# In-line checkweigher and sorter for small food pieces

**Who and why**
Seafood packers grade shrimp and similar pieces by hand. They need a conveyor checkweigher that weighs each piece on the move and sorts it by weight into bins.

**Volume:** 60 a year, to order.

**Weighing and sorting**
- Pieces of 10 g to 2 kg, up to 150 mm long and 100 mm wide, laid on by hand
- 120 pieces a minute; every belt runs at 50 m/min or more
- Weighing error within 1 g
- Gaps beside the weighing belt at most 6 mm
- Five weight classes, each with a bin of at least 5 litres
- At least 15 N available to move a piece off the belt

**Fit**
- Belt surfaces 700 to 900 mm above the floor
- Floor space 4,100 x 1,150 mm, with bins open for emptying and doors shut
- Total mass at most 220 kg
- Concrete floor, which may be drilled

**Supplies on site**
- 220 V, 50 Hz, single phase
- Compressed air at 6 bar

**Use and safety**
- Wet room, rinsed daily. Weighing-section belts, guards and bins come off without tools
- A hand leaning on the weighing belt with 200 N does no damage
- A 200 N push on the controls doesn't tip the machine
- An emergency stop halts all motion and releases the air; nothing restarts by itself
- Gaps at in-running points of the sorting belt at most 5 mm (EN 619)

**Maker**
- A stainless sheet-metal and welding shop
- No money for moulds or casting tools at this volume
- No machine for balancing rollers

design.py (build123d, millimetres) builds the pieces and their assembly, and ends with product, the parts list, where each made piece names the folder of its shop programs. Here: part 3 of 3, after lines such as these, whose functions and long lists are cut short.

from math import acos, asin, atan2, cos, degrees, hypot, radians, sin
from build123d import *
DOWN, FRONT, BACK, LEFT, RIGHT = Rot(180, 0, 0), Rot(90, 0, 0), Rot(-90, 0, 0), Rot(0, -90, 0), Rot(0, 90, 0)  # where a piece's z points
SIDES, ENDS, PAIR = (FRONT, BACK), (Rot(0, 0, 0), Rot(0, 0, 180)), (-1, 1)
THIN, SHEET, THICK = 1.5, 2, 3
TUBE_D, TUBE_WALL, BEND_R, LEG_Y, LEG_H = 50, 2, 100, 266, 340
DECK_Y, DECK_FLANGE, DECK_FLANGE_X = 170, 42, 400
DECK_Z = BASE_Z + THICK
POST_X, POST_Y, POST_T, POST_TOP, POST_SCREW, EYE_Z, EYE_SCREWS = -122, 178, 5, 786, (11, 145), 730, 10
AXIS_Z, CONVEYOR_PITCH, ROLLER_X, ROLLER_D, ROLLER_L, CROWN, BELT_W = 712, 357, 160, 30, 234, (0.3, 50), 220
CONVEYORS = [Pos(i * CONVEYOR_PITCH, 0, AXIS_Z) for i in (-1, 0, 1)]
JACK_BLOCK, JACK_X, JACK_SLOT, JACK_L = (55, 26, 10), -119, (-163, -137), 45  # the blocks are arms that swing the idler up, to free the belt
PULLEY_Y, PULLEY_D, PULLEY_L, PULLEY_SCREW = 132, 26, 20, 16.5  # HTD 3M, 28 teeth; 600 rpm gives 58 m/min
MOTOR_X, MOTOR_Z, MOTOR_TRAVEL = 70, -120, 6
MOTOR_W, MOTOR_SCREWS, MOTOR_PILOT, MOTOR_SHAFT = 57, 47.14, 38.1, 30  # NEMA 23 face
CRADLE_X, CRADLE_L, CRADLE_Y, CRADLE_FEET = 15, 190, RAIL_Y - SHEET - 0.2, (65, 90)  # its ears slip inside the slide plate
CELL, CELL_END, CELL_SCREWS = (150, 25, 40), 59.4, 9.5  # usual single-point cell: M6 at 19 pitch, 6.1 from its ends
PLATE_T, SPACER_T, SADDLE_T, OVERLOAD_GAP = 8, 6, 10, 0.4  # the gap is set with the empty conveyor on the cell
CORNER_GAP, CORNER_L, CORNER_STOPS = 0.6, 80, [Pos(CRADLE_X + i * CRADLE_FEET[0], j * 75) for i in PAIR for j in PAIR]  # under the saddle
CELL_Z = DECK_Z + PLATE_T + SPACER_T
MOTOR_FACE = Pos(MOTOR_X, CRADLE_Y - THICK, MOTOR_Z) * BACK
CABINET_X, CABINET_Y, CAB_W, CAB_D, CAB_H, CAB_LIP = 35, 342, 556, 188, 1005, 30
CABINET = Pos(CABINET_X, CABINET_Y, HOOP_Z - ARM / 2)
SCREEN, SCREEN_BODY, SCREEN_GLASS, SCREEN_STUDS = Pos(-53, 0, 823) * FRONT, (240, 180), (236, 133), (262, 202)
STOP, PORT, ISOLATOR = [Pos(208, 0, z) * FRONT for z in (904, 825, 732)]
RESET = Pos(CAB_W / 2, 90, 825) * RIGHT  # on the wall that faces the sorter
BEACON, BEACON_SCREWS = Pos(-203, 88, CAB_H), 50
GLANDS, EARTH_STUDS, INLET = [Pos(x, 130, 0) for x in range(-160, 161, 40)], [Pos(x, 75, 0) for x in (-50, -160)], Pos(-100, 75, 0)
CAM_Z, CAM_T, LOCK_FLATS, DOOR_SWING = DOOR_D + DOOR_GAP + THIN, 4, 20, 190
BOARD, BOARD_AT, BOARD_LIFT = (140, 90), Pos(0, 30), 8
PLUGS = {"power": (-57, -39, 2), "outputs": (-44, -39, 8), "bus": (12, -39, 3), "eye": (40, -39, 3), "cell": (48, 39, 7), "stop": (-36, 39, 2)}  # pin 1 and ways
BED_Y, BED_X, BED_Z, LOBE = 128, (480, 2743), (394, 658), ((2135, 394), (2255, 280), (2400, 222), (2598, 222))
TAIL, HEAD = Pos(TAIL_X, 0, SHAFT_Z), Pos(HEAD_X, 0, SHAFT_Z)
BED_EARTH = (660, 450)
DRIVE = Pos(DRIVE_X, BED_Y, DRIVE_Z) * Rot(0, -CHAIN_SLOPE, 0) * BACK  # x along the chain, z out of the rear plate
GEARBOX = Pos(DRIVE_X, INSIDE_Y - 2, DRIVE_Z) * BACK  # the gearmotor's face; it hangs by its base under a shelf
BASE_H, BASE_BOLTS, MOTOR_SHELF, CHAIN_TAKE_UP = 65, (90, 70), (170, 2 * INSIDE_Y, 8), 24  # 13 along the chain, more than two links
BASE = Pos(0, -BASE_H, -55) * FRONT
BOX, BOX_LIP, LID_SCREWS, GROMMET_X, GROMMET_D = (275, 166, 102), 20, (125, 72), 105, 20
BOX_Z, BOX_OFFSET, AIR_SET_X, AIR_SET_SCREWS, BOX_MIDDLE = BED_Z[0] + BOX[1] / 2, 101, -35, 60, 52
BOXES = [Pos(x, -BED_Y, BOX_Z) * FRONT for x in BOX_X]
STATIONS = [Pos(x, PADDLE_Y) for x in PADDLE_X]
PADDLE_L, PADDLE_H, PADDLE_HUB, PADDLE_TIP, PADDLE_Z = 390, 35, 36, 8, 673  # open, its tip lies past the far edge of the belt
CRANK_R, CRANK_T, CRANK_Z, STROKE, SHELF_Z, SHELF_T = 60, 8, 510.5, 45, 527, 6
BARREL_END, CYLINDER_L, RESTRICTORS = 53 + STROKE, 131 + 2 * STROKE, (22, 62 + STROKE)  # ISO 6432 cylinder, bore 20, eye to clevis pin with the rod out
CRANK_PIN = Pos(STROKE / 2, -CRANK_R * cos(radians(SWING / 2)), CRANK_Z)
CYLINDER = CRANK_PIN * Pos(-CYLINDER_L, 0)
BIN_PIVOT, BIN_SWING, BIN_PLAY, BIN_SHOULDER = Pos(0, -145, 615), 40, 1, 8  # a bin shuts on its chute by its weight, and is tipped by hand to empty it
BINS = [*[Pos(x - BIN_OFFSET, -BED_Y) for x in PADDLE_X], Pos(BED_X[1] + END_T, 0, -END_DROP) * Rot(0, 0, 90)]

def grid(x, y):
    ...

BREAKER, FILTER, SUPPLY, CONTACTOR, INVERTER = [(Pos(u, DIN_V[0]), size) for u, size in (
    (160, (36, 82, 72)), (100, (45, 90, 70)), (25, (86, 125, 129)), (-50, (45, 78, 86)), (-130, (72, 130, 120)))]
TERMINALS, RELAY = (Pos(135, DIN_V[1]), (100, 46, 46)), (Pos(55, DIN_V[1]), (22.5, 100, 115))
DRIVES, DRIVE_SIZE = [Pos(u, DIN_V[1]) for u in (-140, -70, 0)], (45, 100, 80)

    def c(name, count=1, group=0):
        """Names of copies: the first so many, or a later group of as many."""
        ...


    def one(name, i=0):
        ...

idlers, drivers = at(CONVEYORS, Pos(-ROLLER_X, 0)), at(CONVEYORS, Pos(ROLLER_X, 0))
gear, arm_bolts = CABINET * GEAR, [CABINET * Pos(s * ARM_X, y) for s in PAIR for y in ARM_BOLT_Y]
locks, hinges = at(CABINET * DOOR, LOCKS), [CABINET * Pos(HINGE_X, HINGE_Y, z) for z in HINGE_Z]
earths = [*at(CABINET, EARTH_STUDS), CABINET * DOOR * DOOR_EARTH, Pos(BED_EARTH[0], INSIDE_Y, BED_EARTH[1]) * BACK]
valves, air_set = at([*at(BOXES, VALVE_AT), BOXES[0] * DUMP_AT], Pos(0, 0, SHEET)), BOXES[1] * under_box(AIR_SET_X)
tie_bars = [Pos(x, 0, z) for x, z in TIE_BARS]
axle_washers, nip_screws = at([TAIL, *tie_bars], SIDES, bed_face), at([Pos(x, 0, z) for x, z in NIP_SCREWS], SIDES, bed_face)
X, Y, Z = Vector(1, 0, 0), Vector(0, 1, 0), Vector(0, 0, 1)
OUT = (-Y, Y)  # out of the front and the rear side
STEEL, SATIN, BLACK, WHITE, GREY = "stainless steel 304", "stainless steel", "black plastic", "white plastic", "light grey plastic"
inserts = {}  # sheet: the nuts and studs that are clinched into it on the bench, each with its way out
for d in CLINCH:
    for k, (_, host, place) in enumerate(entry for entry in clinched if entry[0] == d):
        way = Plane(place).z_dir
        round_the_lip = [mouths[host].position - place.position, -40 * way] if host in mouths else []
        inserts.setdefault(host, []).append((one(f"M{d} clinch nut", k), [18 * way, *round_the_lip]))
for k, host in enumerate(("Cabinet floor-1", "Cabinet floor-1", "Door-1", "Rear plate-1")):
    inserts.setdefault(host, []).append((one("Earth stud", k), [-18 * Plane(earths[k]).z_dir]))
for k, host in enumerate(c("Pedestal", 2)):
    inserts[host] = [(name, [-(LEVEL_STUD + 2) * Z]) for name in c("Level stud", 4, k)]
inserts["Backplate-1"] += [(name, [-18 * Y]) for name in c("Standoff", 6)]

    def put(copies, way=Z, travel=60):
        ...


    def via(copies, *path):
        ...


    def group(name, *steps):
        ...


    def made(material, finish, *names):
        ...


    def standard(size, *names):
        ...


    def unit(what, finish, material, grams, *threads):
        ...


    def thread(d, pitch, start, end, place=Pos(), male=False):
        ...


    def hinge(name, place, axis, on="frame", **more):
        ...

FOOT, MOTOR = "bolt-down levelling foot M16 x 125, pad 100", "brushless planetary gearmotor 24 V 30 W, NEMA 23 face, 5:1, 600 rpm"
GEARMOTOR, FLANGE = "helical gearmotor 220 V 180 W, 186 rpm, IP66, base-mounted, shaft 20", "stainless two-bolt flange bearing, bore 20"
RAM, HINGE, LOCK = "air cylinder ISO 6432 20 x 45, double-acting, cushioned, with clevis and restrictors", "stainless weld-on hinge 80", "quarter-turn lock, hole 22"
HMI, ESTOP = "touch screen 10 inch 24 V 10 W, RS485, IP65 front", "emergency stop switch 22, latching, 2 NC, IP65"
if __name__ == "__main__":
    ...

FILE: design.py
    MAINS, PUSH = "rotary isolator switch 2-pole 20 A, IP65", "flush push button switch 22, momentary, 1 NO, IP65"
    m22 = lambda start, end: thread(22, 1.5, start, end, male=True)
    pieces = {
        **made(STEEL, SATIN, "Leg hoop", "Tie rail", "Long tie rail", "Leg plug", "Link block", "Deck", "Infeed panel", "Outfeed panel", "Cabinet arm",
               "Front cover", "Rear cover", "Front guide", "Rear guide", "Guide bracket", "Eye post", "Cell plate", "Cell spacer", "Pedestal", "Cradle",
               "Slide plate", "Idler axle", "Cabinet shell", "Cabinet roof", "Cabinet floor", "Door", "Weld boss", "Front plate", "Rear plate", "End plate",
               "Cross bar", "Nip guard", "Tail axle", "Head shaft", "Chain guard", "Motor cover", "Junction box", "Actuator box", "Box lid", "Shelf",
               "Pivot post", "Sleeve", "Spindle", "Crank", "Cheek", "Chute", "End chute", "Bin", "End bin", "Cabinet beam", "Motor shelf", "Tie bar"),
        **made("aluminium 6061-T6", "black anodised", "Side rail", "Rear rail", "Jack block"),
        **made("PA12", BLACK, "Belt guard"),
        **made("aluminium 6061-T6", "anodised aluminium", "Drive roller", "Idler roller", "Saddle"),
        **made("acetal (POM)", WHITE, "Paddle", "Bush", "Return shoe"),
        **made("HDPE", WHITE, "Wear strip"),
        **made("PP", WHITE, "Rear fence"),
        **made("acrylic", "clear", "Hood"),
        **made("galvanised steel DX51D", "zinc steel", "Backplate"),
        **made("FR4", "green plastic", "Weighing board"),
        **standard("ISO4762 M3x6", "Board screw"), **standard("ISO4762 M3x12", "Eye screw", "Lug screw"),
        **standard("ISO4762 M4x6", "Lid screw"), **standard("ISO4762 M4x8", "Cover screw"), **standard("ISO4762 M4x12", "Motor screw"),
        **standard("ISO4762 M4x25", "Valve screw"), **standard("ISO4762 M5x8", "Guide screw", "Nip screw"), **standard("ISO4762 M5x10", "Post screw", "Air set screw"),
        **standard("ISO4762 M6x10", "Backplate screw"), **standard("ISO4762 M6x12", "Pedestal screw", "Bar screw", "Guard screw"),
        **standard("ISO4762 M6x20", "Shoe screw"), **standard("ISO4762 M6x30", "Lower cell screw", "Upper cell screw"),
        **standard("ISO4762 M8x16", "Cabinet bolt"), **standard("ISO4762 M8x25", "Gearmotor bolt"),
        **standard("ISO4762 M10x20", "Axle screw"), **standard("ISO10642 M5x35", "Strip screw"),
        **standard("ISO7380 M4x6", "Gear screw"), **standard("ISO7380 M4x16", "Rail screw", "Beacon screw"), **standard("ISO7380 M5x8", "Cam screw"),
        **standard("ISO7380 M6x16", "Fence screw"),
        **standard("ISO4017 M4x45", "Jack screw"), **standard("ISO4017 M6x16", "Crank screw"), **standard("ISO4017 M6x30", "Overload screw"),
        **standard("ISO4017 M8x20", "Housing screw"), **standard("ISO4017 M8x80", "Corner stop"),
        **standard("ISO4026 M4x4", "Insert screw"), **standard("ISO4026 M4x5", "Pulley screw"), **standard("ISO4026 M5x5", "Key screw"),
        **standard("ISO4032 M4", "Screen nut", "Rail nut", "Jack nut"), **standard("ISO4032 M6", "Overload nut", "Earth nut", "Level nut"),
        **standard("ISO4032 M8", "Corner nut"), **standard("ISO7040 M8", "Cabinet nut", "Housing nut"), **standard("ISO4032 M16", "Foot nut"),
        **standard("ISO7089 M6", "Fence washer"), **standard("ISO7089 M8", "Gearmotor washer"), **standard("ISO7089 M10", "Axle washer"), **standard("DIN6799 6", "E-clip"),
        **standard("CLINCH M4", "M4 clinch nut"), **standard("CLINCH M5", "M5 clinch nut"), **standard("CLINCH M6", "M6 clinch nut"),
        **standard("STUD M6x16", "Earth stud"), **standard("STUD M6x30", "Level stud"), **standard("STANDOFF M3x10", "Standoff"),
        **standard("BEARING 6900", "Drive outer ring", "Drive inner ring", "Idler outer ring", "Idler inner ring"),
        "Block washer": {"bought": "NYLON M6", "finish": BLACK},
        "Block screw": unit("shoulder screw ISO 7379 6 x 12, M5", SATIN, STEEL, 6, thread(5, 0.8, 0, -9.5, male=True)),
        "Ball plunger": unit("spring ball plunger M5 x 11.5 with socket head", SATIN, STEEL, 3, thread(5, 0.8, 0, -11.5, male=True)),
        "Cradle screw": unit("shoulder screw ISO 7379 8 x 16, M6", SATIN, STEEL, 13, thread(6, 1, 0, -11, male=True)),
        "Deck clamp": unit("knurled thumb screw M6 x 20, head 16", SATIN, STEEL, 17, thread(6, 1, 0, -20, male=True)),
        "Bracket screw": unit("wing screw DIN 316 M6 x 10", SATIN, STEEL, 14, thread(6, 1, 0, -10, male=True)),
        "Cross pin": unit("coiled spring pin ISO 8750 6 x 35", SATIN, STEEL, 6),
        "Crank washer": unit("large washer ISO 7093, 6.4 x 18 x 1.6", SATIN, STEEL, 3),
        "Cabinet washer": unit("large washer ISO 7093, 8.4 x 24 x 2", SATIN, STEEL, 6),
        "Cable gland": {"bought": "GLAND M16", "finish": BLACK},
        "Gland nut": unit("gland lock nut M16 x 1.5", BLACK, "PA6", 2, thread(16, 1.5, 0, 5)),
        "Panel nut": unit("panel nut M22 x 1.5", BLACK, "PA6", 3, thread(22, 1.5, 0, 5)),
        "Foot pad": unit(FOOT, BLACK, "PA6-GF30", 130),
        "Foot stem": unit(FOOT, SATIN, STEEL, 200, thread(16, 2, 42, 150, male=True)),
        "Star knob": unit("stainless star knob 45, stud M6 x 10", "dark grey paint", STEEL, 90, thread(6, 1, 0, -10, male=True)),
        "Thumb screw": unit("knurled thumb screw M5 x 8 with shoulder 8 x 3.5, head 16", SATIN, STEEL, 15, thread(5, 0.8, 0, -8, male=True)),
        "Photo eye": unit("through-beam photo eye 24 V, sender or receiver", BLACK, "ABS", 20, *[thread(3, 0.5, 0, -9, Pos(0, s * EYE_SCREWS)) for s in PAIR]),
        "Load cell": unit("single-point load cell 20 kg, 350 ohm, six-wire, IP66", "aluminium", "aluminium 6061-T6", 350,
                          *[thread(6, 1, s * 20, s * 3, Pos(s * CELL_END + t * CELL_SCREWS, 0)) for s in PAIR for t in PAIR]),
        "Flat belt": unit("endless polyurethane food belt 220 x 732 x 1", "#d4d4d2 plastic", "TPU", 180),  # stretched to 734 by the jack screws
        "Toothed belt": unit("toothed belt HTD 384-3M-9", "black rubber", "rubber CR", 10),
        "Pulley": unit("toothed pulley HTD 3M, 28 teeth, bore 8", "black anodised", "aluminium 6061-T6", 22, thread(4, 0.7, 4, 9, Pos(0, 0, PULLEY_SCREW) * RIGHT)),
        "Belt motor": unit(MOTOR, "black paint", "aluminium A380", 900, *[thread(4, 0.7, 0, -12, p) for p in grid(MOTOR_SCREWS, MOTOR_SCREWS)]),
        "Belt motor shaft": unit(MOTOR, SATIN, STEEL, 25),
        "Door seal": unit("self-adhesive foam EPDM door seal 12 x 6", "black rubber", "foam", 40),
        "Cabinet knuckle": unit(HINGE, SATIN, STEEL, 20), "Door knuckle": unit(HINGE, SATIN, STEEL, 20), "Hinge pin": unit(HINGE, SATIN, STEEL, 19),
        "Lock housing": unit(LOCK, "chrome", "zinc", 45, m22(0, CAM_Z - 0.5)), "Lock barrel": unit(LOCK, SATIN, STEEL, 15, thread(5, 0.8, CAM_Z + CAM_T - 0.2, CAM_Z + CAM_T - 10)),
        "Lock cam": unit("cam 35 for a quarter-turn lock", SATIN, STEEL, 15),
        "Touch screen": unit(HMI, "#2b2b2b plastic", "PC-ABS V0", 900, *[thread(4, 0.7, 0, -10, p, True) for p in grid(*SCREEN_STUDS)]),
        "Screen glass": unit(HMI, "#b4b6b8 plastic", "glass", 150),
        "Stop switch": unit(ESTOP, "#c9a227 plastic", "PA6 V0", 50, m22(0, -20)), "Stop button": unit(ESTOP, "#a8322a plastic", "PA6 V0", 15),
        "Reset switch": unit(PUSH, BLACK, "PA6 V0", 30, m22(0, -20)), "Reset button": unit(PUSH, "#1f4fa8 plastic", "PA6 V0", 2),
        "Data port": unit("panel USB socket M22 with screw cap, IP67", BLACK, "PA6", 20, m22(0, -20)),
        "Mains inlet": unit("mains inlet connector M22, 3-pole 250 V 16 A, IP67", BLACK, "PA6 V0", 25, m22(0, -20)),
        "Isolator switch": unit(MAINS, "#c98a1e plastic", "PA6 V0", 50, m22(0, -16)), "Isolator knob": unit(MAINS, "#8e1f1a plastic", "PA6 V0", 30),
        "Isolator contacts": unit(MAINS, BLACK, "PA6 V0", 120, thread(22, 1.5, 0, 18)),
        "Beacon base": unit("beacon base with gasket and lamp socket, IP65", GREY, "ABS", 120, thread(50, 1.5, 118, 108)),
        "Beacon lamp": unit("screw-in LED beacon lamp 24 V 2 W", "#d9d9d9 plastic", "PC", 60, thread(50, 1.5, 118, 110, male=True)),
        "DIN rail": unit("DIN rail 35 x 7.5 x 400", "zinc steel", "galvanised steel DX51D", 140),
        "Wiring duct": unit("slotted wiring duct 30 x 40 x 400", GREY, "PVC", 70),
        "Breaker": unit("circuit breaker 2-pole C10 with 30 mA earth-leakage trip, DIN rail clip", WHITE, "PA6 V0", 220),
        "Mains filter": unit("mains filter 250 V 10 A, DIN rail clip", GREY, "PA6 V0", 300),
        "Power supply": unit("power supply 220 V to 24 V 480 W, DIN rail clip", GREY, "PC-ABS V0", 1500),
        "Contactor": unit("contactor 4-pole 18 A with mirror contact, coil 24 V, DIN rail clip", GREY, "PA6 V0", 350),
        "Safety relay": unit("safety relay 24 V, two channels, monitored manual reset, 2 NO 6 A, DIN rail clip", "#e0b800 plastic", "PA6 V0", 200),
        "Inverter": unit("motor inverter 220 V 200 W, RS485, DIN rail clip", BLACK, "PC-ABS V0", 700),
        "Terminal row": unit("16 terminal blocks 2.5 mm2, three with 2 A and three with 4 A fuses, DIN rail clip", GREY, "PA6 V0", 180),
        "Motor drive": unit("brushless motor drive 24 V 3 A, RS485, DIN rail clip", BLACK, "PC-ABS V0", 200),
        "Modular belt": unit("mat-top chain (modular belt), pitch 25.4, 236 wide, 181 rows on hinge rods", WHITE, "PP", 5550),
        "Tail sprocket": unit("idler sprocket for modular belt, 12 teeth, bore 20", WHITE, "acetal (POM)", 280),
        "Head sprocket": unit("sprocket for modular belt, 12 teeth, keyed bore 20", WHITE, "acetal (POM)", 260, thread(5, 0.8, 12.8, 18, Pos(0, 0, 23) * RIGHT)),
        "Chain sprocket": unit("stainless sprocket 06B, 15 teeth, keyed bore 20", SATIN, STEEL, 150, thread(5, 0.8, 12.8, 18, Pos(0, 0, 13) * RIGHT)),
        "Roller chain": unit("stainless roller chain 06B, 92 links", SATIN, STEEL, 360),
        "Key": unit("parallel key DIN 6885 A 6 x 6 x 20", SATIN, STEEL, 5),
        "Bearing housing": unit(FLANGE, SATIN, STEEL, 200),
        "Bearing insert": unit(FLANGE, SATIN, "stainless steel 420", 50, thread(4, 0.7, 10, 14, Pos(0, 0, 17.5) * RIGHT)),
        "Gearmotor": unit(GEARMOTOR, "grey paint", "aluminium A380", 7000, *[thread(8, 1.25, 0, -20, BASE * p) for p in grid(*BASE_BOLTS)]),
        "Gearmotor shaft": unit(GEARMOTOR, SATIN, STEEL, 200),
        "Guard post": unit("stainless hex spacer M6 x 55, male and female", SATIN, STEEL, 35, thread(6, 1, 0, -8, male=True), thread(6, 1, 55, 41)),
        "Grommet": unit("rubber grommet for a 20 hole in 2 mm sheet", "black rubber", "rubber EPDM", 1),
        "Socket block": unit("terminal block with five M8 sockets, IP67", GREY, "PA6 V0", 50),
        "Solenoid valve": unit("5/2 solenoid valve 24 V 2.5 W, spring return, silencers, tube 6, IP65", "aluminium", "aluminium A380", 130),
        "Dump valve": unit("3/2 soft-start solenoid valve 24 V 2.5 W, vents when off, silencer, tube 6, IP65", "aluminium", "aluminium A380", 130),
        "Air set": unit("filter regulator and mist separator with gauge and shut-off, 8 bar", "aluminium", "aluminium A380", 450, *[thread(5, 0.8, 0, -12, Pos(s * AIR_SET_SCREWS / 2, 0)) for s in PAIR]),
        "Air cylinder": unit(RAM, "aluminium", "aluminium 6061-T6", 170), "Piston rod": unit(RAM, SATIN, STEEL, 80),
        "Crank bush": unit("polymer plain bearing 8 x 10 x 8", GREY, "acetal (POM)", 1),
        "Clevis pin": unit("stainless clevis pin 8 x 20, grooved", SATIN, STEEL, 10),
    }

    pieces["Cell plate"]["threads"] = [thread(6, 1, 0, PLATE_T, Pos(CELL_END, 0)), *[thread(8, 1.25, 0, PLATE_T, p) for p in CORNER_STOPS]]

    # Feet, guides, jack screws, motor slots and the tail axle are set and then clamped; they are drawn fast
    # So are the idlers' swinging blocks and the conveyors on their screws, which move only for washing
    bodies = {"frame": [], "door": ["Door-1", *c("Door knuckle", 2), *c("Lock housing", 2), *c("Panel nut", 2), "Earth stud-3", "Earth nut-3"],
              **{f"lock {k + 1}": [one(name, k) for name in ("Lock barrel", "Lock cam", "Cam screw")] for k in range(2)},
              "isolator": ["Isolator knob-1"], "stop": ["Stop button-1"], "reset": ["Reset button-1"],
              "gearmotor": ["Gearmotor shaft-1", "Chain sprocket-2", "Key-4", "Key screw-4"], "tail": c("Tail sprocket", 2),
              "head": ["Head shaft-1", *c("Head sprocket", 2), "Chain sprocket-1", *c("Key", 3), *c("Key screw", 3), *c("Bearing insert", 2), *c("Insert screw", 2)]}
    joints = [hinge("door", hinges[0], -Z, range=[0, DOOR_SWING], after={"lock 1": 90, "lock 2": 90}),
              *[hinge(f"lock {k + 1}", locks[k], Y, "door", range=[0, 90]) for k in range(2)],
              hinge("isolator", CABINET * ISOLATOR, Y, range=[0, 90]),
              *[{"name": name, "type": "slide", "on": "frame", "moves": name, "at": (CABINET * place).position, "axis": -Plane(place).z_dir, "range": [0, 4]}
                for name, place in (("stop", STOP), ("reset", RESET))],
              hinge("gearmotor", DRIVE, Y), hinge("head", HEAD, Y), hinge("tail", TAIL, Y)]
    couples = [{"follows": "head", "drive": "gearmotor", "between": ["Chain sprocket-1", "Chain sprocket-2"], "belt": "Roller chain-1"},
               {"follows": "tail", "drive": "head", "between": ["Tail sprocket-1", "Head sprocket-1"], "belt": "Modular belt-1"}]
    # TIG; the stands are too long for the bath, so their welds are pickled by hand
    welds = [*[(one("Leg plug", k), one("Leg hoop", k // 2)) for k in range(8)],
             *[(a, b) for a in (*c("Tie rail", 3), *c("Cabinet beam", 2), "Deck-1") for b in c("Leg hoop", 2)],
             *[(a, b) for a in (*c("Long tie rail", 2), "Front plate-1", "Rear plate-1") for b in c("Leg hoop", 2, 1)],
             *[(a, "Leg hoop-2") for a in c("Link block", 2)],
             *[(a, "Deck-1") for a in ("Infeed panel-1", "Outfeed panel-1", "Cell plate-1", *c("Pedestal", 2))],
             *[(a, b) for a in c("Cabinet arm", 2) for b in c("Cabinet beam", 2)],
             *[(a, "Cabinet shell-1") for a in ("Cabinet roof-1", "Cabinet floor-1", *c("Weld boss", 4), *c("Cabinet knuckle", 2))],
             *[(a, "Door-1") for a in c("Door knuckle", 2)],
             *[(a, b) for a in ("End plate-1", "Motor shelf-1") for b in ("Front plate-1", "Rear plate-1")],
             *[(a, "Front plate-1") for a in ("Junction box-1", *c("Actuator box", 4), *c("Cheek", 8))], *[(a, "End plate-1") for a in c("Cheek", 2, 4)]]
    presses = [(name, host) for host in inserts for name, _ in inserts[host]]  # these are clinched
    lower_gear, upper_gear = ["Breaker-1", "Mains filter-1", "Power supply-1", "Contactor-1", "Inverter-1"], ["Terminal row-1", "Safety relay-1", *c("Motor drive", 3)[::-1]]
    stops = [{"joint": "door", "at": DOOR_SWING, "between": ["Door-1", "Cabinet shell-1"]}]
    loops, conveyor_steps, paddle_welding, paddle_steps, bin_steps = [], [], [], [], []

    for i in range(3):  # the short conveyors
        motor, drive, idler = f"motor {i + 1}", f"drive {i + 1}", f"idler {i + 1}"
        (roller_pulley, motor_pulley), (roller_screw, motor_screw) = c("Pulley", 2, i), c("Pulley screw", 2, i)
        bodies |= {motor: [one("Belt motor shaft", i), motor_pulley, motor_screw],
                   drive: [one("Drive roller", i), roller_pulley, roller_screw, *c("Drive inner ring", 2, i)],
                   idler: [one("Idler roller", i), *c("Idler outer ring", 2, i)]}
        joints += [hinge(motor, CONVEYORS[i] * MOTOR_FACE, Y), hinge(drive, drivers[i], Y), hinge(idler, idlers[i], Y)]
        couples += [{"follows": drive, "drive": motor, "between": [roller_pulley, motor_pulley], "belt": one("Toothed belt", i)},
                    {"follows": idler, "drive": drive, "between": [one("Idler roller", i), one("Drive roller", i)], "belt": one("Flat belt", i)}]
        sides = [(2 * i + k, way) for k, way in enumerate(OUT)]
        for k, _ in sides:
            presses += [(one("Drive inner ring", k), one("Drive roller", i)), (one("Idler outer ring", k), one("Idler roller", i))]
        conveyor_steps += [
            group(f"idler {i}", put(one("Idler roller", i)), put(one("Idler axle", i), Y, 290),
                  *[put([one("Idler outer ring", k), one("Idler inner ring", k)], way) for k, way in sides]),
            group(f"drive {i}", put(one("Drive roller", i)), *[put([one("Drive outer ring", k), one("Drive inner ring", k)], way) for k, way in sides]),
            *[group(f"jack {k}", put(one("Jack screw", k)), put(one("Jack nut", k), -X, 45)) for k, _ in sides],
            group(f"conveyor {i}", put(one("Slide plate", i)), put(one("Rear rail", i), Y), put(f"@idler {i}", -Y, 300), put(f"@drive {i}", -Y, 300),
                  put(one("Side rail", i), -Y),
                  *[step for k, way in sides for step in (put(c("Rail screw", 3, k), way), via(c("Rail nut", 3, k), -6 * way, -30 * Z),
                                                         *[put(one(name, k), way) for name in ("Block washer", "Jack block", "Block screw", "Ball plunger")])],
                  put(one("Flat belt", i), -Y, 280), put([f"@jack {k}" for k, _ in sides], X, JACK_L), put(roller_pulley, Y), put(roller_screw, X)),
            via([one("Belt motor", i), one("Belt motor shaft", i)], -45 * Y, 150 * Z), put(c("Motor screw", 4, i), Y, 20),
            put(motor_pulley, Y, 30), put(motor_screw, X, 10), *[put(one("Cradle screw", k), way, 20) for k, way in sides], put(f"@conveyor {i}"),
            {"put": [one("Toothed belt", i)], "in_place": "wound"},  # slipped on while the conveyor is tilted 10 degrees on its shoulder screws, which shortens the centres by 12
            *[put(one("Deck clamp", k), way, 25) for k, way in sides], put(one("Belt guard", i), Y, 30), put(c("Lug screw", 2, i), Y, 20)]

    for i, station in enumerate(STATIONS):  # the paddles
        paddle, barrel, piston = f"paddle {i + 1}", f"cylinder {i + 1}", f"piston {i + 1}"
        paddle_pin, (post_clip, clevis_clip), bushes = one("Cross pin", i), c("E-clip", 2, i), c("Bush", 2, i)
        box, shelf, sleeve, spindle = one("Actuator box", i), one("Shelf", i), one("Sleeve", i), one("Spindle", i)
        bodies |= {paddle: [one(name, i) for name in ("Paddle", "Spindle", "Cross pin", "Crank", "Crank bush", "Crank washer", "Crank screw")], barrel: [one("Air cylinder", i)],
                   piston: [one("Piston rod", i), one("Clevis pin", i), clevis_clip]}
        joints += [{"name": piston, "type": "slide", "on": barrel, "moves": piston, "at": (station * CYLINDER).position, "axis": -X, "range": [0, STROKE]},
                   hinge(barrel, station * CYLINDER, Z), hinge(paddle, station, -Z)]
        loops += [{"between": [piston, paddle], "at": (station * CRANK_PIN).position, "axis": Z}]
        welds += [(one("Pivot post", i), shelf), (shelf, box), (sleeve, box), (sleeve, shelf)]  # only tacked to the shelf, so that the bush seat stays round
        presses += [(paddle_pin, spindle), (paddle_pin, one("Paddle", i)), (one("Crank bush", i), one("Crank", i)), *[(bush, sleeve) for bush in bushes]]
        paddle_welding += [group(f"shelf {i}", put(shelf), put(one("Pivot post", i), -Z)),
                           group(f"box {i}", put(box), put(f"@shelf {i}", -Y, 120), put(sleeve, Z, 100)), put(f"@box {i}", -Y)]
        paddle_steps += [
            group(f"crank {i}", put(one("Crank", i)), put(one("Crank bush", i))),
            group(f"linkage {i}", put([one("Air cylinder", i), one("Piston rod", i)]), put(f"@crank {i}", X), put(one("Clevis pin", i)), put(clevis_clip, -Y)),
            group(f"paddle {i}", put(spindle), put(one("Paddle", i)), put(paddle_pin, Y, 40)),
            put(bushes[0], -Z, 25), put(bushes[1]), via(f"@linkage {i}", -25 * Z, -100 * Y), put(post_clip, -Y), put(f"@paddle {i}", Z, 200),
            *[via(one(name, i), -30 * Z, -100 * Y) for name in ("Crank washer", "Crank screw")]]

    for i, (place, chute, hopper) in enumerate(zip(BINS, [*c("Chute", 4), "End chute-1"], [*c("Bin", 4), "End bin-1"])):  # the bins
        name, screws, across, out = f"bin {i + 1}", c("Thumb screw", 4, i), Plane(place).x_dir, -Plane(place).y_dir
        bodies[name] = [hopper]
        joints.append(hinge(name, place * BIN_PIVOT, -across, range=[0, BIN_SWING], holds_by="hand"))
        stops += [{"joint": name, "at": angle, "between": [hopper, other]} for angle, other in ((0, chute), (BIN_SWING, screws[2]))]
        bin_steps += [put(chute, out, 240), put(hopper, out, 240), put(screws[::2], -across, 15), put(screws[1::2], across, 15)]

    # Set screws, and screws of conveyors, drives, cranks and locks that have no lock nut, go in with threadlocker; joins has no word for it
    order = [
        *[group(f"{host} with inserts", {"put": [host], "from": Z, "travel": 60}, *[via(name, *path) for name, path in inserts[host]]) for host in inserts],
        put("Leg hoop-1"), put([*c("Tie rail", 3), *c("Cabinet beam", 2)], X), put("Leg hoop-2", X), put(c("Leg plug", 4), -Z, 30), put(c("Link block", 2), X), put("Deck-1"),
        put(c("Cabinet arm", 2), -Z), put(["Cell plate-1", *c("Pedestal", 2)]), put("Infeed panel-1", -X), put("Outfeed panel-1", X),
        group("sorter frame", put("Leg hoop-3"), put(c("Long tie rail", 2), X), put("Leg hoop-4", X), put(c("Leg plug", 4, 1), -Z, 30),
              put(["Front plate-1", "Rear plate-1"], Z, 250), put("End plate-1", X), put("Motor shelf-1", -Z, 170), put("Junction box-1", -Y), *paddle_welding,
              put(c("Cheek", 8), Z, 100), put(c("Cheek", 2, 4), X)), put("@sorter frame", X),
        *[step for k in range(8) for step in (group(f"foot {k}", put([one("Foot pad", k), one("Foot stem", k)]), put(one("Foot nut", k), Z, 110)), put(f"@foot {k}", -Z, 100))],
        put("Cell spacer-1"), put("Load cell-1"), put(c("Lower cell screw", 2), -Z),
        group("overload stop", put("Overload screw-1"), put("Overload nut-1")), put("@overload stop", -Z), put("Cell spacer-2"), put("Saddle-1"),
        *[step for k in range(4) for step in (group(f"corner {k}", put(one("Corner stop", k)), put(one("Corner nut", k), Z, CORNER_L)), put(f"@corner {k}", -Z, CORNER_L))],
        put(c("Level nut", 8)), put(c("Cradle", 3), Z, 200), put([*c("Upper cell screw", 2), *c("Pedestal screw", 4), *c("Level nut", 8, 1)]),
        put(c("Eye post", 2)), put(c("Post screw", 4)), *conveyor_steps,
        *[step for k, way in enumerate(OUT[::-1]) for step in (put(one("Photo eye", k)), put(c("Eye screw", 2, k), way))],
        put(c("Guide bracket", 2), -X), put(c("Bracket screw", 2), -X), put("Front cover-1", -Y), put("Rear cover-1", Y),
        *[put(c("Star knob", 4, k), way) for k, way in enumerate(OUT)], put(["Front guide-1", "Rear guide-1"]), put(c("Guide screw", 4)),
        group("backplate", put("Backplate-1"), put([*c("DIN rail", 2), "Wiring duct-1"], Y), put(c("Gear screw", 6), Y),
              *[put(name, X, 420) for name in (*lower_gear, *upper_gear)], put("Weighing board-1", Y), put(c("Board screw", 6), Y)),  # the units snap on from the front
        group("door", put("Door-1"), put(c("Door knuckle", 2), X), put("Earth nut-3", -Y),
              *[put([one("Lock housing", k), one("Lock barrel", k)], Y) for k in range(2)], *[put(c(name, 2), -Y) for name in ("Panel nut", "Lock cam", "Cam screw")]),
        group("cabinet", put("Cabinet shell-1"), put(c("Weld boss", 4), Y, 200), put("Cabinet roof-1"), put("Cabinet floor-1", -Z), put(c("Cabinet knuckle", 2), Y),
              put(c("Earth nut", 2), Z, 20), put([*c("Cable gland", 9), "Mains inlet-1"], -Z), put([*c("Gland nut", 9), "Panel nut-6"], Z, 25),
              put("Grommet-11", -Z, 10)),
        put("@cabinet"), put("Door seal-1", Y), put(c("Cabinet bolt", 4), -Z), put(c("Cabinet washer", 4), Z, 20), put(c("Cabinet nut", 4), Z, 20),
        put("@backplate", Y, 200), put(c("Backplate screw", 4), Y),
        put(["Touch screen-1", "Screen glass-1"], -Y), put(["Stop switch-1", "Stop button-1"], -Y), put("Data port-1", -Y), put(["Isolator switch-1", "Isolator knob-1"], -Y),
        put([*c("Screen nut", 4), *c("Panel nut", 2, 1), "Isolator contacts-1"], Y), put(["Reset switch-1", "Reset button-1"], X), put("Panel nut-5", -X),
        put("Beacon base-1"), put(c("Beacon screw", 4), Z, 20), put("Beacon lamp-1"),
        {**via("@door", 14 * X, 60 * Y), "turn": {"at": (CABINET * Pos(CAB_LIP - CAB_W / 2, CAB_D)).position, "axis": Z, "angle": 1.7}},  # hung open
        put(c("Hinge pin", 2), Z, 90), put("Hood-1", Z, 200),
        put([*c("Return shoe", 3), *c("Cross bar", 5)], Z, 150), via("Nip guard-1", 60 * X, 120 * Z),
        group("tail", put("Tail axle-1"), *[put(one("Tail sprocket", k), way) for k, way in enumerate(OUT)]), via("@tail", 60 * X, 120 * Z), put(c("Tie bar", len(tie_bars))),
        *[step for k, way in enumerate(OUT) for step in (
            put([*c("Bar screw", 20)[k::2], *c("Shoe screw", 6)[k::2], *c("Nip screw", 4)[k::2], *c("Axle washer", len(axle_washers))[k::2]], way, 25),
            put(c("Axle screw", len(axle_washers))[k::2], way, 25))],
        via(["Gearmotor-1", "Gearmotor shaft-1"], -60 * Y, -100 * Z, 60 * Y, -70 * Z), put(c("Gearmotor washer", 4)), put(c("Gearmotor bolt", 4)),
        put(c("Wear strip", 3)), put(c("Strip screw", 3)),
        group("head", put("Head shaft-1"), put(c("Key", 2), X), *[put(one("Head sprocket", k), way, 130) for k, way in enumerate(OUT)], put(c("Key screw", 2), X)),
        put("@head", Z, 100),
        *[step for k, way in enumerate(OUT) for step in (put([one("Bearing housing", k), one("Bearing insert", k)], way),
                                                       via(c("Housing screw", 2, k), -21 * way, 80 * Z), put(c("Housing nut", 2, k), way))],
        put(c("Insert screw", 2), X, 10), put("Key-3", X, 10),
        put("Key-4", Plane(DRIVE).x_dir, 10), put(c("Chain sprocket", 2), Y), put("Key screw-3", X, 10), put("Key screw-4", Plane(DRIVE).x_dir, 10),
        {"put": ["Roller chain-1"], "in_place": "wound"}, put(c("Guard post", 2), Y), put("Chain guard-1", Y), put(c("Guard screw", 2), Y),  # closed by its joining link
        put(c("Grommet", 10), -Z, 10), put("Motor cover-1", -Y, 110), put(c("Cover screw", 4), Y, 20), {"put": ["Modular belt-1"], "in_place": "wound"},  # closed by a hinge rod
        put("Rear fence-1", Y), put([*c("Fence washer", 5), "Earth nut-4"], Y), put(c("Fence screw", 5), Y),
        put("Air set-1", -Z), via(c("Air set screw", 2), 30 * Z, -70 * Y), put(["Socket block-1", "Dump valve-1", *c("Solenoid valve", 4)], -Y, 110),
        put(c("Valve screw", 12), -Y, 110), *paddle_steps, put(c("Box lid", 5), -Y), put(c("Lid screw", 30), -Y), *bin_steps]

    def cable(d, colour, *corners, r=20, end_on="frame"):
        """A cable along straight runs with rounded corners."""
        runs = [(Vector(a), Vector(b)) for a, b in zip(corners, corners[1:]) if (Vector(b) - Vector(a)).length > 1]
        through = []
        for k, (a, b) in enumerate(runs):
            way = (b - a).normalized()
            step = way * min(r, 0.45 * (b - a).length)
            through += [["frame", a + step * (k > 0), way], ["frame", b - step * (k < len(runs) - 1), way]]
        through[-1][0] = end_on
        return {"d": d, "finish": f"{colour} plastic", "through": through}

    def spot(place, x=0, y=0, z=0):
        return (place * Pos(x, y, z)).position

    def pole(place, size, side, u=0):
        """The way out of a terminal on top (1) or under (-1) a unit on a DIN rail, to the side lane."""
        lane = place.position.Y + side * 80
        return [spot(gear * place, u, side * size[1] / 2, 20), spot(gear, place.position.X + u, lane, 20), spot(gear, LANE, lane, 20)]

    def plug(name, pin=0):
        x, y, _ = PLUGS[name]
        side = 1 if y > 0 else -1
        x, lane, board = x - side * 5.08 * pin, y + side * 20, gear * BOARD_AT * Pos(0, 0, BOARD_LIFT)
        return [spot(board, x, y, 4), spot(board, x, lane, 4), spot(gear * BOARD_AT, LANE, lane, 20)]

    def device(place, depth, drop):
        """From the back of a device in the cabinet's wall."""
        back, lane = spot(CABINET * place, 0, -drop, -depth), spot(gear, LANE, 0, 20)
        return [back, back + 25 * Y, Vector(lane.X, back.Y + 25, back.Z), Vector(lane.X, lane.Y, back.Z)]

    def wires(colours, a, b):
        return [cable(2, colour, *[p - 5.08 * k * X for p in (*a, *b[::-1])]) for k, colour in enumerate(colours)]

    def lead(k, d, inside, turn, *outside, colour="black"):
        """A cable from a terminal in the cabinet, out through a gland, forward, and along the machine to the place where it turns off."""
        gland, low = CABINET * GLANDS[k], CABINET.position.Z - 55 - 3 * k
        x, y, _ = gland.position
        return cable(d, colour, *inside, lane_foot, spot(gland, 0, 0, 60), (x, y, low), (x, turn[1], low), (x, *turn[1:]), turn, *outside)

    def under_cover(k, x):
        return x, DECK_Y + 10 + 4 * k, DECK_Z + 20

    def grommet(i, s, z=0, dy=0):
        return spot(BOXES[i] * Pos(s * GROMMET_X, z - BOX[1] / 2, BOX_MIDDLE + dy))

    def hop(i, sag, dy):
        """The loop that hangs between a box and the next."""
        a, b = grommet(i, 1, -sag, dy), grommet(i + 1, -1, -sag, dy)
        return grommet(i, 1, 0, dy), a + 15 * X, b - 15 * X, grommet(i + 1, -1, 0, dy)

    LANE, AC, DC, BUS = 222, ("brown", "blue"), ("red", "black"), ("yellow", "white")
    drives = [(place, DRIVE_SIZE) for place in DRIVES]
    mains, (inlet_earth, earth, door_earth, bed_earth) = spot(CABINET * INLET, 0, 0, 22), [spot(stud, 0, 0, 10) for stud in earths]
    lane_foot = spot(gear, LANE, -270, 20)
    earth_lead = [earth, earth + 50 * Z, lane_foot]
    isolator_in, isolator_out = device(ISOLATOR, 60, -12), device(ISOLATOR, 60, 12)
    coil, inlet = [spot(valve, 72, 0, 9) for valve in valves], [spot(valve, 0, 24, 9) for valve in valves]
    rear_y, motor_end = LEG_Y + 40, spot(GEARBOX, -90, 0, -150)
    dump_out, dump_in = [spot(valves[5], u, 24, 9) for u in (-18, 18)]
    cables = [
        # earth: the inlet has a stud of its own; door and sorter frame have theirs
        cable(2, "green", mains + 5 * X, mains + 5 * X + 30 * Z, inlet_earth + 42 * Z, inlet_earth),
        cable(2, "green", earth, earth + 65 * Z, door_earth - 90 * Y - 150 * X, door_earth - 60 * Y + 120 * Z, door_earth - 40 * Y, door_earth, end_on="door"),
        lead(0, 5, earth_lead[:2], (BED_EARTH[0], rear_y - 8, 372), bed_earth + 25 * Y, bed_earth, colour="green"),
        # 220 V: inlet, isolator, breaker, filter, then the supply and, through the contactor, the inverter
        *wires(AC, [mains, mains + 38 * Z, lane_foot], isolator_in), *wires(AC, isolator_out, pole(*BREAKER, 1)),
        *wires(AC, pole(*BREAKER, -1), pole(*FILTER, -1)), *wires(AC, pole(*FILTER, 1), pole(*SUPPLY, 1)),
        *wires(AC, pole(*FILTER, 1, 14), pole(*CONTACTOR, 1, 13)), *wires(AC, pole(*CONTACTOR, -1, 13), pole(*INVERTER, 1)),
        *[wire for end in (FILTER, SUPPLY, INVERTER) for wire in wires(["green"], earth_lead, pole(*end, -1, -15))],
        # 24 V: board, screen and safety relay on 2 A each; through the contactor, each drive on its own 4 A
        *wires(DC, pole(*SUPPLY, -1), pole(*TERMINALS, -1, 30)),
        *[wire for k, end in enumerate((plug("power"), device(SCREEN, 35, 70), pole(*RELAY, 1, 4))) for wire in wires(DC, pole(*TERMINALS, 1, 40 - 16 * k), end)],
        *wires(DC, pole(*SUPPLY, -1, 20), pole(*CONTACTOR, 1)), *wires(DC, pole(*CONTACTOR, -1), pole(*TERMINALS, -1, -30)),
        *[wire for k, drive in enumerate(drives) for wire in wires(DC, pole(*TERMINALS, 1, -12 - 16 * k), pole(*drive, 1, 12))],
        # either channel of the stop button drops the safety relay, and with it the contactor, the valves and the air; the board reads that
        *wires(["red", "red"], device(STOP, 45, -5), pole(*RELAY, 1, -3)), *wires(["red", "red"], device(STOP, 45, 5), pole(*RELAY, 1, -10)),
        *wires(["red"], pole(*TERMINALS, -1, 8), pole(*RELAY, -1, 10)), *wires(["red"], pole(*RELAY, -1, 6), pole(*CONTACTOR, 1, -12)),
        *wires(["black"], pole(*CONTACTOR, -1, -12), pole(*TERMINALS, -1, 14)), *wires(["red", "red"], pole(*RELAY, -1, -3), plug("stop", 1)),
        # the relay closes again only by the reset button, in series with the contactor's mirror contact
        *wires(["red"], pole(*RELAY, -1, -6), device(RESET, 45, -4)), *wires(["red"], device(RESET, 45, 4), pole(*CONTACTOR, 1, -19)),
        *wires(["red"], pole(*CONTACTOR, -1, -19), pole(*RELAY, -1, -10)),
        # RS485, beacon, data port
        *[wire for end in (device(SCREEN, 35, 50), pole(*INVERTER, 1, -20), *[pole(*drive, 1, -10) for drive in drives]) for wire in wires(BUS, plug("bus"), end)],
        *wires(DC, plug("outputs", 6), device(BEACON, -58, 0)[:1] + [spot(CABINET * BEACON, 0, 0, -30), spot(gear, LANE, 600, 20)]),
        cable(4, "grey", *device(PORT, 20, 0)[:2], *device(SCREEN, 35, 0)[1::-1]),
        # belt motors, load cell, socket block, gearmotor, valves; a cable of several cores is drawn to one of its terminals
        *[lead(k, 6, pole(*drives[2 - i], -1), under_cover(k, x - 95), (x - 95, -20, DECK_Z + 20), (x - 95, -20, AXIS_Z + MOTOR_Z),
               (x + MOTOR_X, -20, AXIS_Z + MOTOR_Z), (x + MOTOR_X, CRADLE_Y - THICK - 100, AXIS_Z + MOTOR_Z))  # slack, so that it pulls little on the scale
          for i, (k, x) in enumerate(((1, -CONVEYOR_PITCH), (5, 0), (6, CONVEYOR_PITCH)))],
        *[lead(k, 5, plug("eye", 1), under_cover(k, POST_X - 15 * k), (POST_X - 15 * k, y, DECK_Z + 30), (POST_X, y, DECK_Z + 30), (POST_X, y, EYE_Z - 15.5))
          for k, y in ((2, 15 - POST_Y), (3, POST_Y - 15))],
        lead(4, 5, plug("cell", 2), under_cover(4, -87), (-87, 0, CELL_Z + 20), (-CELL[0] / 2, 0, CELL_Z + 20)),
        lead(7, 6, plug("outputs", 2), (780, rear_y, 376), (780, 0, 380), grommet(0, -1, -20) + 110 * X, grommet(0, -1, -45) + 55 * X,
             grommet(0, -1, -20), grommet(0, -1, 38), spot(valves[0], -28, 0, 9)),
        lead(8, 8, pole(*INVERTER, -1, 10), (700, rear_y + 10, 380), (700, BED_Y + 10, 380), (740, BED_Y + 10, 405), (LOBE[0][0] - 60, BED_Y + 10, 405),
             (LOBE[0][0] - 60, BED_Y + 10, 380), (LOBE[0][0] - 60, motor_end.Y, 380), motor_end - 60 * X, motor_end),
        *[cable(3.5, "black", spot(valves[0], 70 - 20 * i, 13.5, 9), spot(valves[0], 70 - 20 * i, 30, 9), grommet(0, 1, 65, -3), grommet(0, 1, -12, -3),
                grommet(0, 1, -7, -28 - 4 * i) + 40 * X, grommet(i, -1, -7, -28 - 4 * i) - 110 * X, grommet(i, -1, -35, -3) - 40 * X, grommet(i, -1, -10, -3),
                grommet(i, -1, 15, -3), coil[i] + 20 * X - 23 * Z, coil[i] + 20 * X, coil[i]) for i in range(1, 5)],
        cable(3.5, "black", spot(valves[0], 72, 0, 9), spot(valves[0], 92, 0, 9), coil[5] + 20 * X, coil[5]),

        # air at 6 bar from the works' hose: air set, dump valve, valves, cylinders; where two tubes meet there is a push-in Y
        cable(6, "blue", spot(air_set, 95, 480, -5), spot(air_set, 95, 0, -20), spot(air_set, 62, 0, -20)),
        cable(6, "blue", spot(air_set, -62, 0, -20), spot(air_set, -95, 0, -35), *hop(0, 40, 2)[1::-1], grommet(0, 1, 150, 2), dump_in + 18 * Z, dump_in, r=60),
        cable(6, "blue", dump_out, dump_out + 18 * Z, grommet(0, -1, 150, 2), grommet(0, -1, -12, 2), grommet(0, -1, -12, -70), grommet(1, -1, -12, -70),
              grommet(1, -1, -12, 2), grommet(1, -1, 85, 2), inlet[1] + 23 * Z, inlet[1]),
        *[cable(6, "blue", inlet[i], inlet[i] + 23 * Z, grommet(i, 1, 85, 2), *hop(i, 40, 2), grommet(i + 1, -1, 85, 2), inlet[i + 1] + 23 * Z, inlet[i + 1], r=90) for i in (1, 2, 3)],
        *[cable(6, "blue", spot(valves[i + 1], u, 24, 9), spot(valves[i + 1], u, 42, 9), spot(STATIONS[i] * CYLINDER, x, 30, -21), spot(STATIONS[i] * CYLINDER, x, 5, -21), end_on=f"cylinder {i + 1}")
          for i in range(4) for u, x in zip((-18, 18), RESTRICTORS)],
        cable(1.5, "black", *[spot(CABINET * PORT, *p) for p in ((6, 14, 2), (20, 40, 8), (42, 20, 18), (14, 0, 20))]),
    ]

    running = lambda t: {"gearmotor": 186 * t, **{f"motor {k}": 600 * t for k in (1, 2, 3)}}
    product = {
        "name": "Conveyor checkweigher and weight sorter",
        "yearly": 60,
        "pieces": pieces,
        "bodies": bodies,
        "joins": [*[[*pair, "weld"] for pair in welds], *[[*pair, "press"] for pair in presses],
                  *[[name, "DIN rail-1", "clamp"] for name in lower_gear], *[[name, "DIN rail-2", "clamp"] for name in upper_gear],
                  *[["Door seal-1", f"Cabinet {name}-1", "glue"] for name in ("shell", "roof", "floor")],
                  ["Hood-1", "Front cover-1", "rests"], ["Hood-1", "Rear cover-1", "rests"]],
        "joints": joints,
        "stops": stops,
        "loops": loops,
        "couples": couples,
        "cables": cables,
        "order": order,
        "show": [{"move": {"isolator": 90}, "seconds": 0.4}, *[{"move": {"reset": press}, "seconds": 0.2} for press in (4, 0)],
                 {"light": True, "move": running(1), "seconds": 0.8, "steady": True},
                 *[{"light": True, "move": running(1 + k + t) | {f"piston {k + 1}": stroke}, "seconds": 0.45, "steady": True} for k in range(4) for t, stroke in ((0.5, STROKE), (1, 0))],
                 *[{"light": True, "move": {"bin 1": angle}, "seconds": 0.6} for angle in (BIN_SWING, 0)]],
        # the cabinet overhangs the rear feet, so the machine is anchored to the floor through the holes of its pads
        "stands": False,
        "mounted": c("Foot pad", 8),
        "carries": [{"on": ["Slide plate-2"], "newtons": 20}, {"on": ["Chute-1"], "newtons": 100}],
        "spec": {"volts": 220, "watts": 550,  # at 6 bar the cylinder pulls with 158 N
                 "work": [{"drive": f"piston {k}", "by": "fluid", "out": f"paddle {k}", "travel": 40, "newtons": 15 * PADDLE_L, "rated": 158} for k in (1, 4)]},
    }
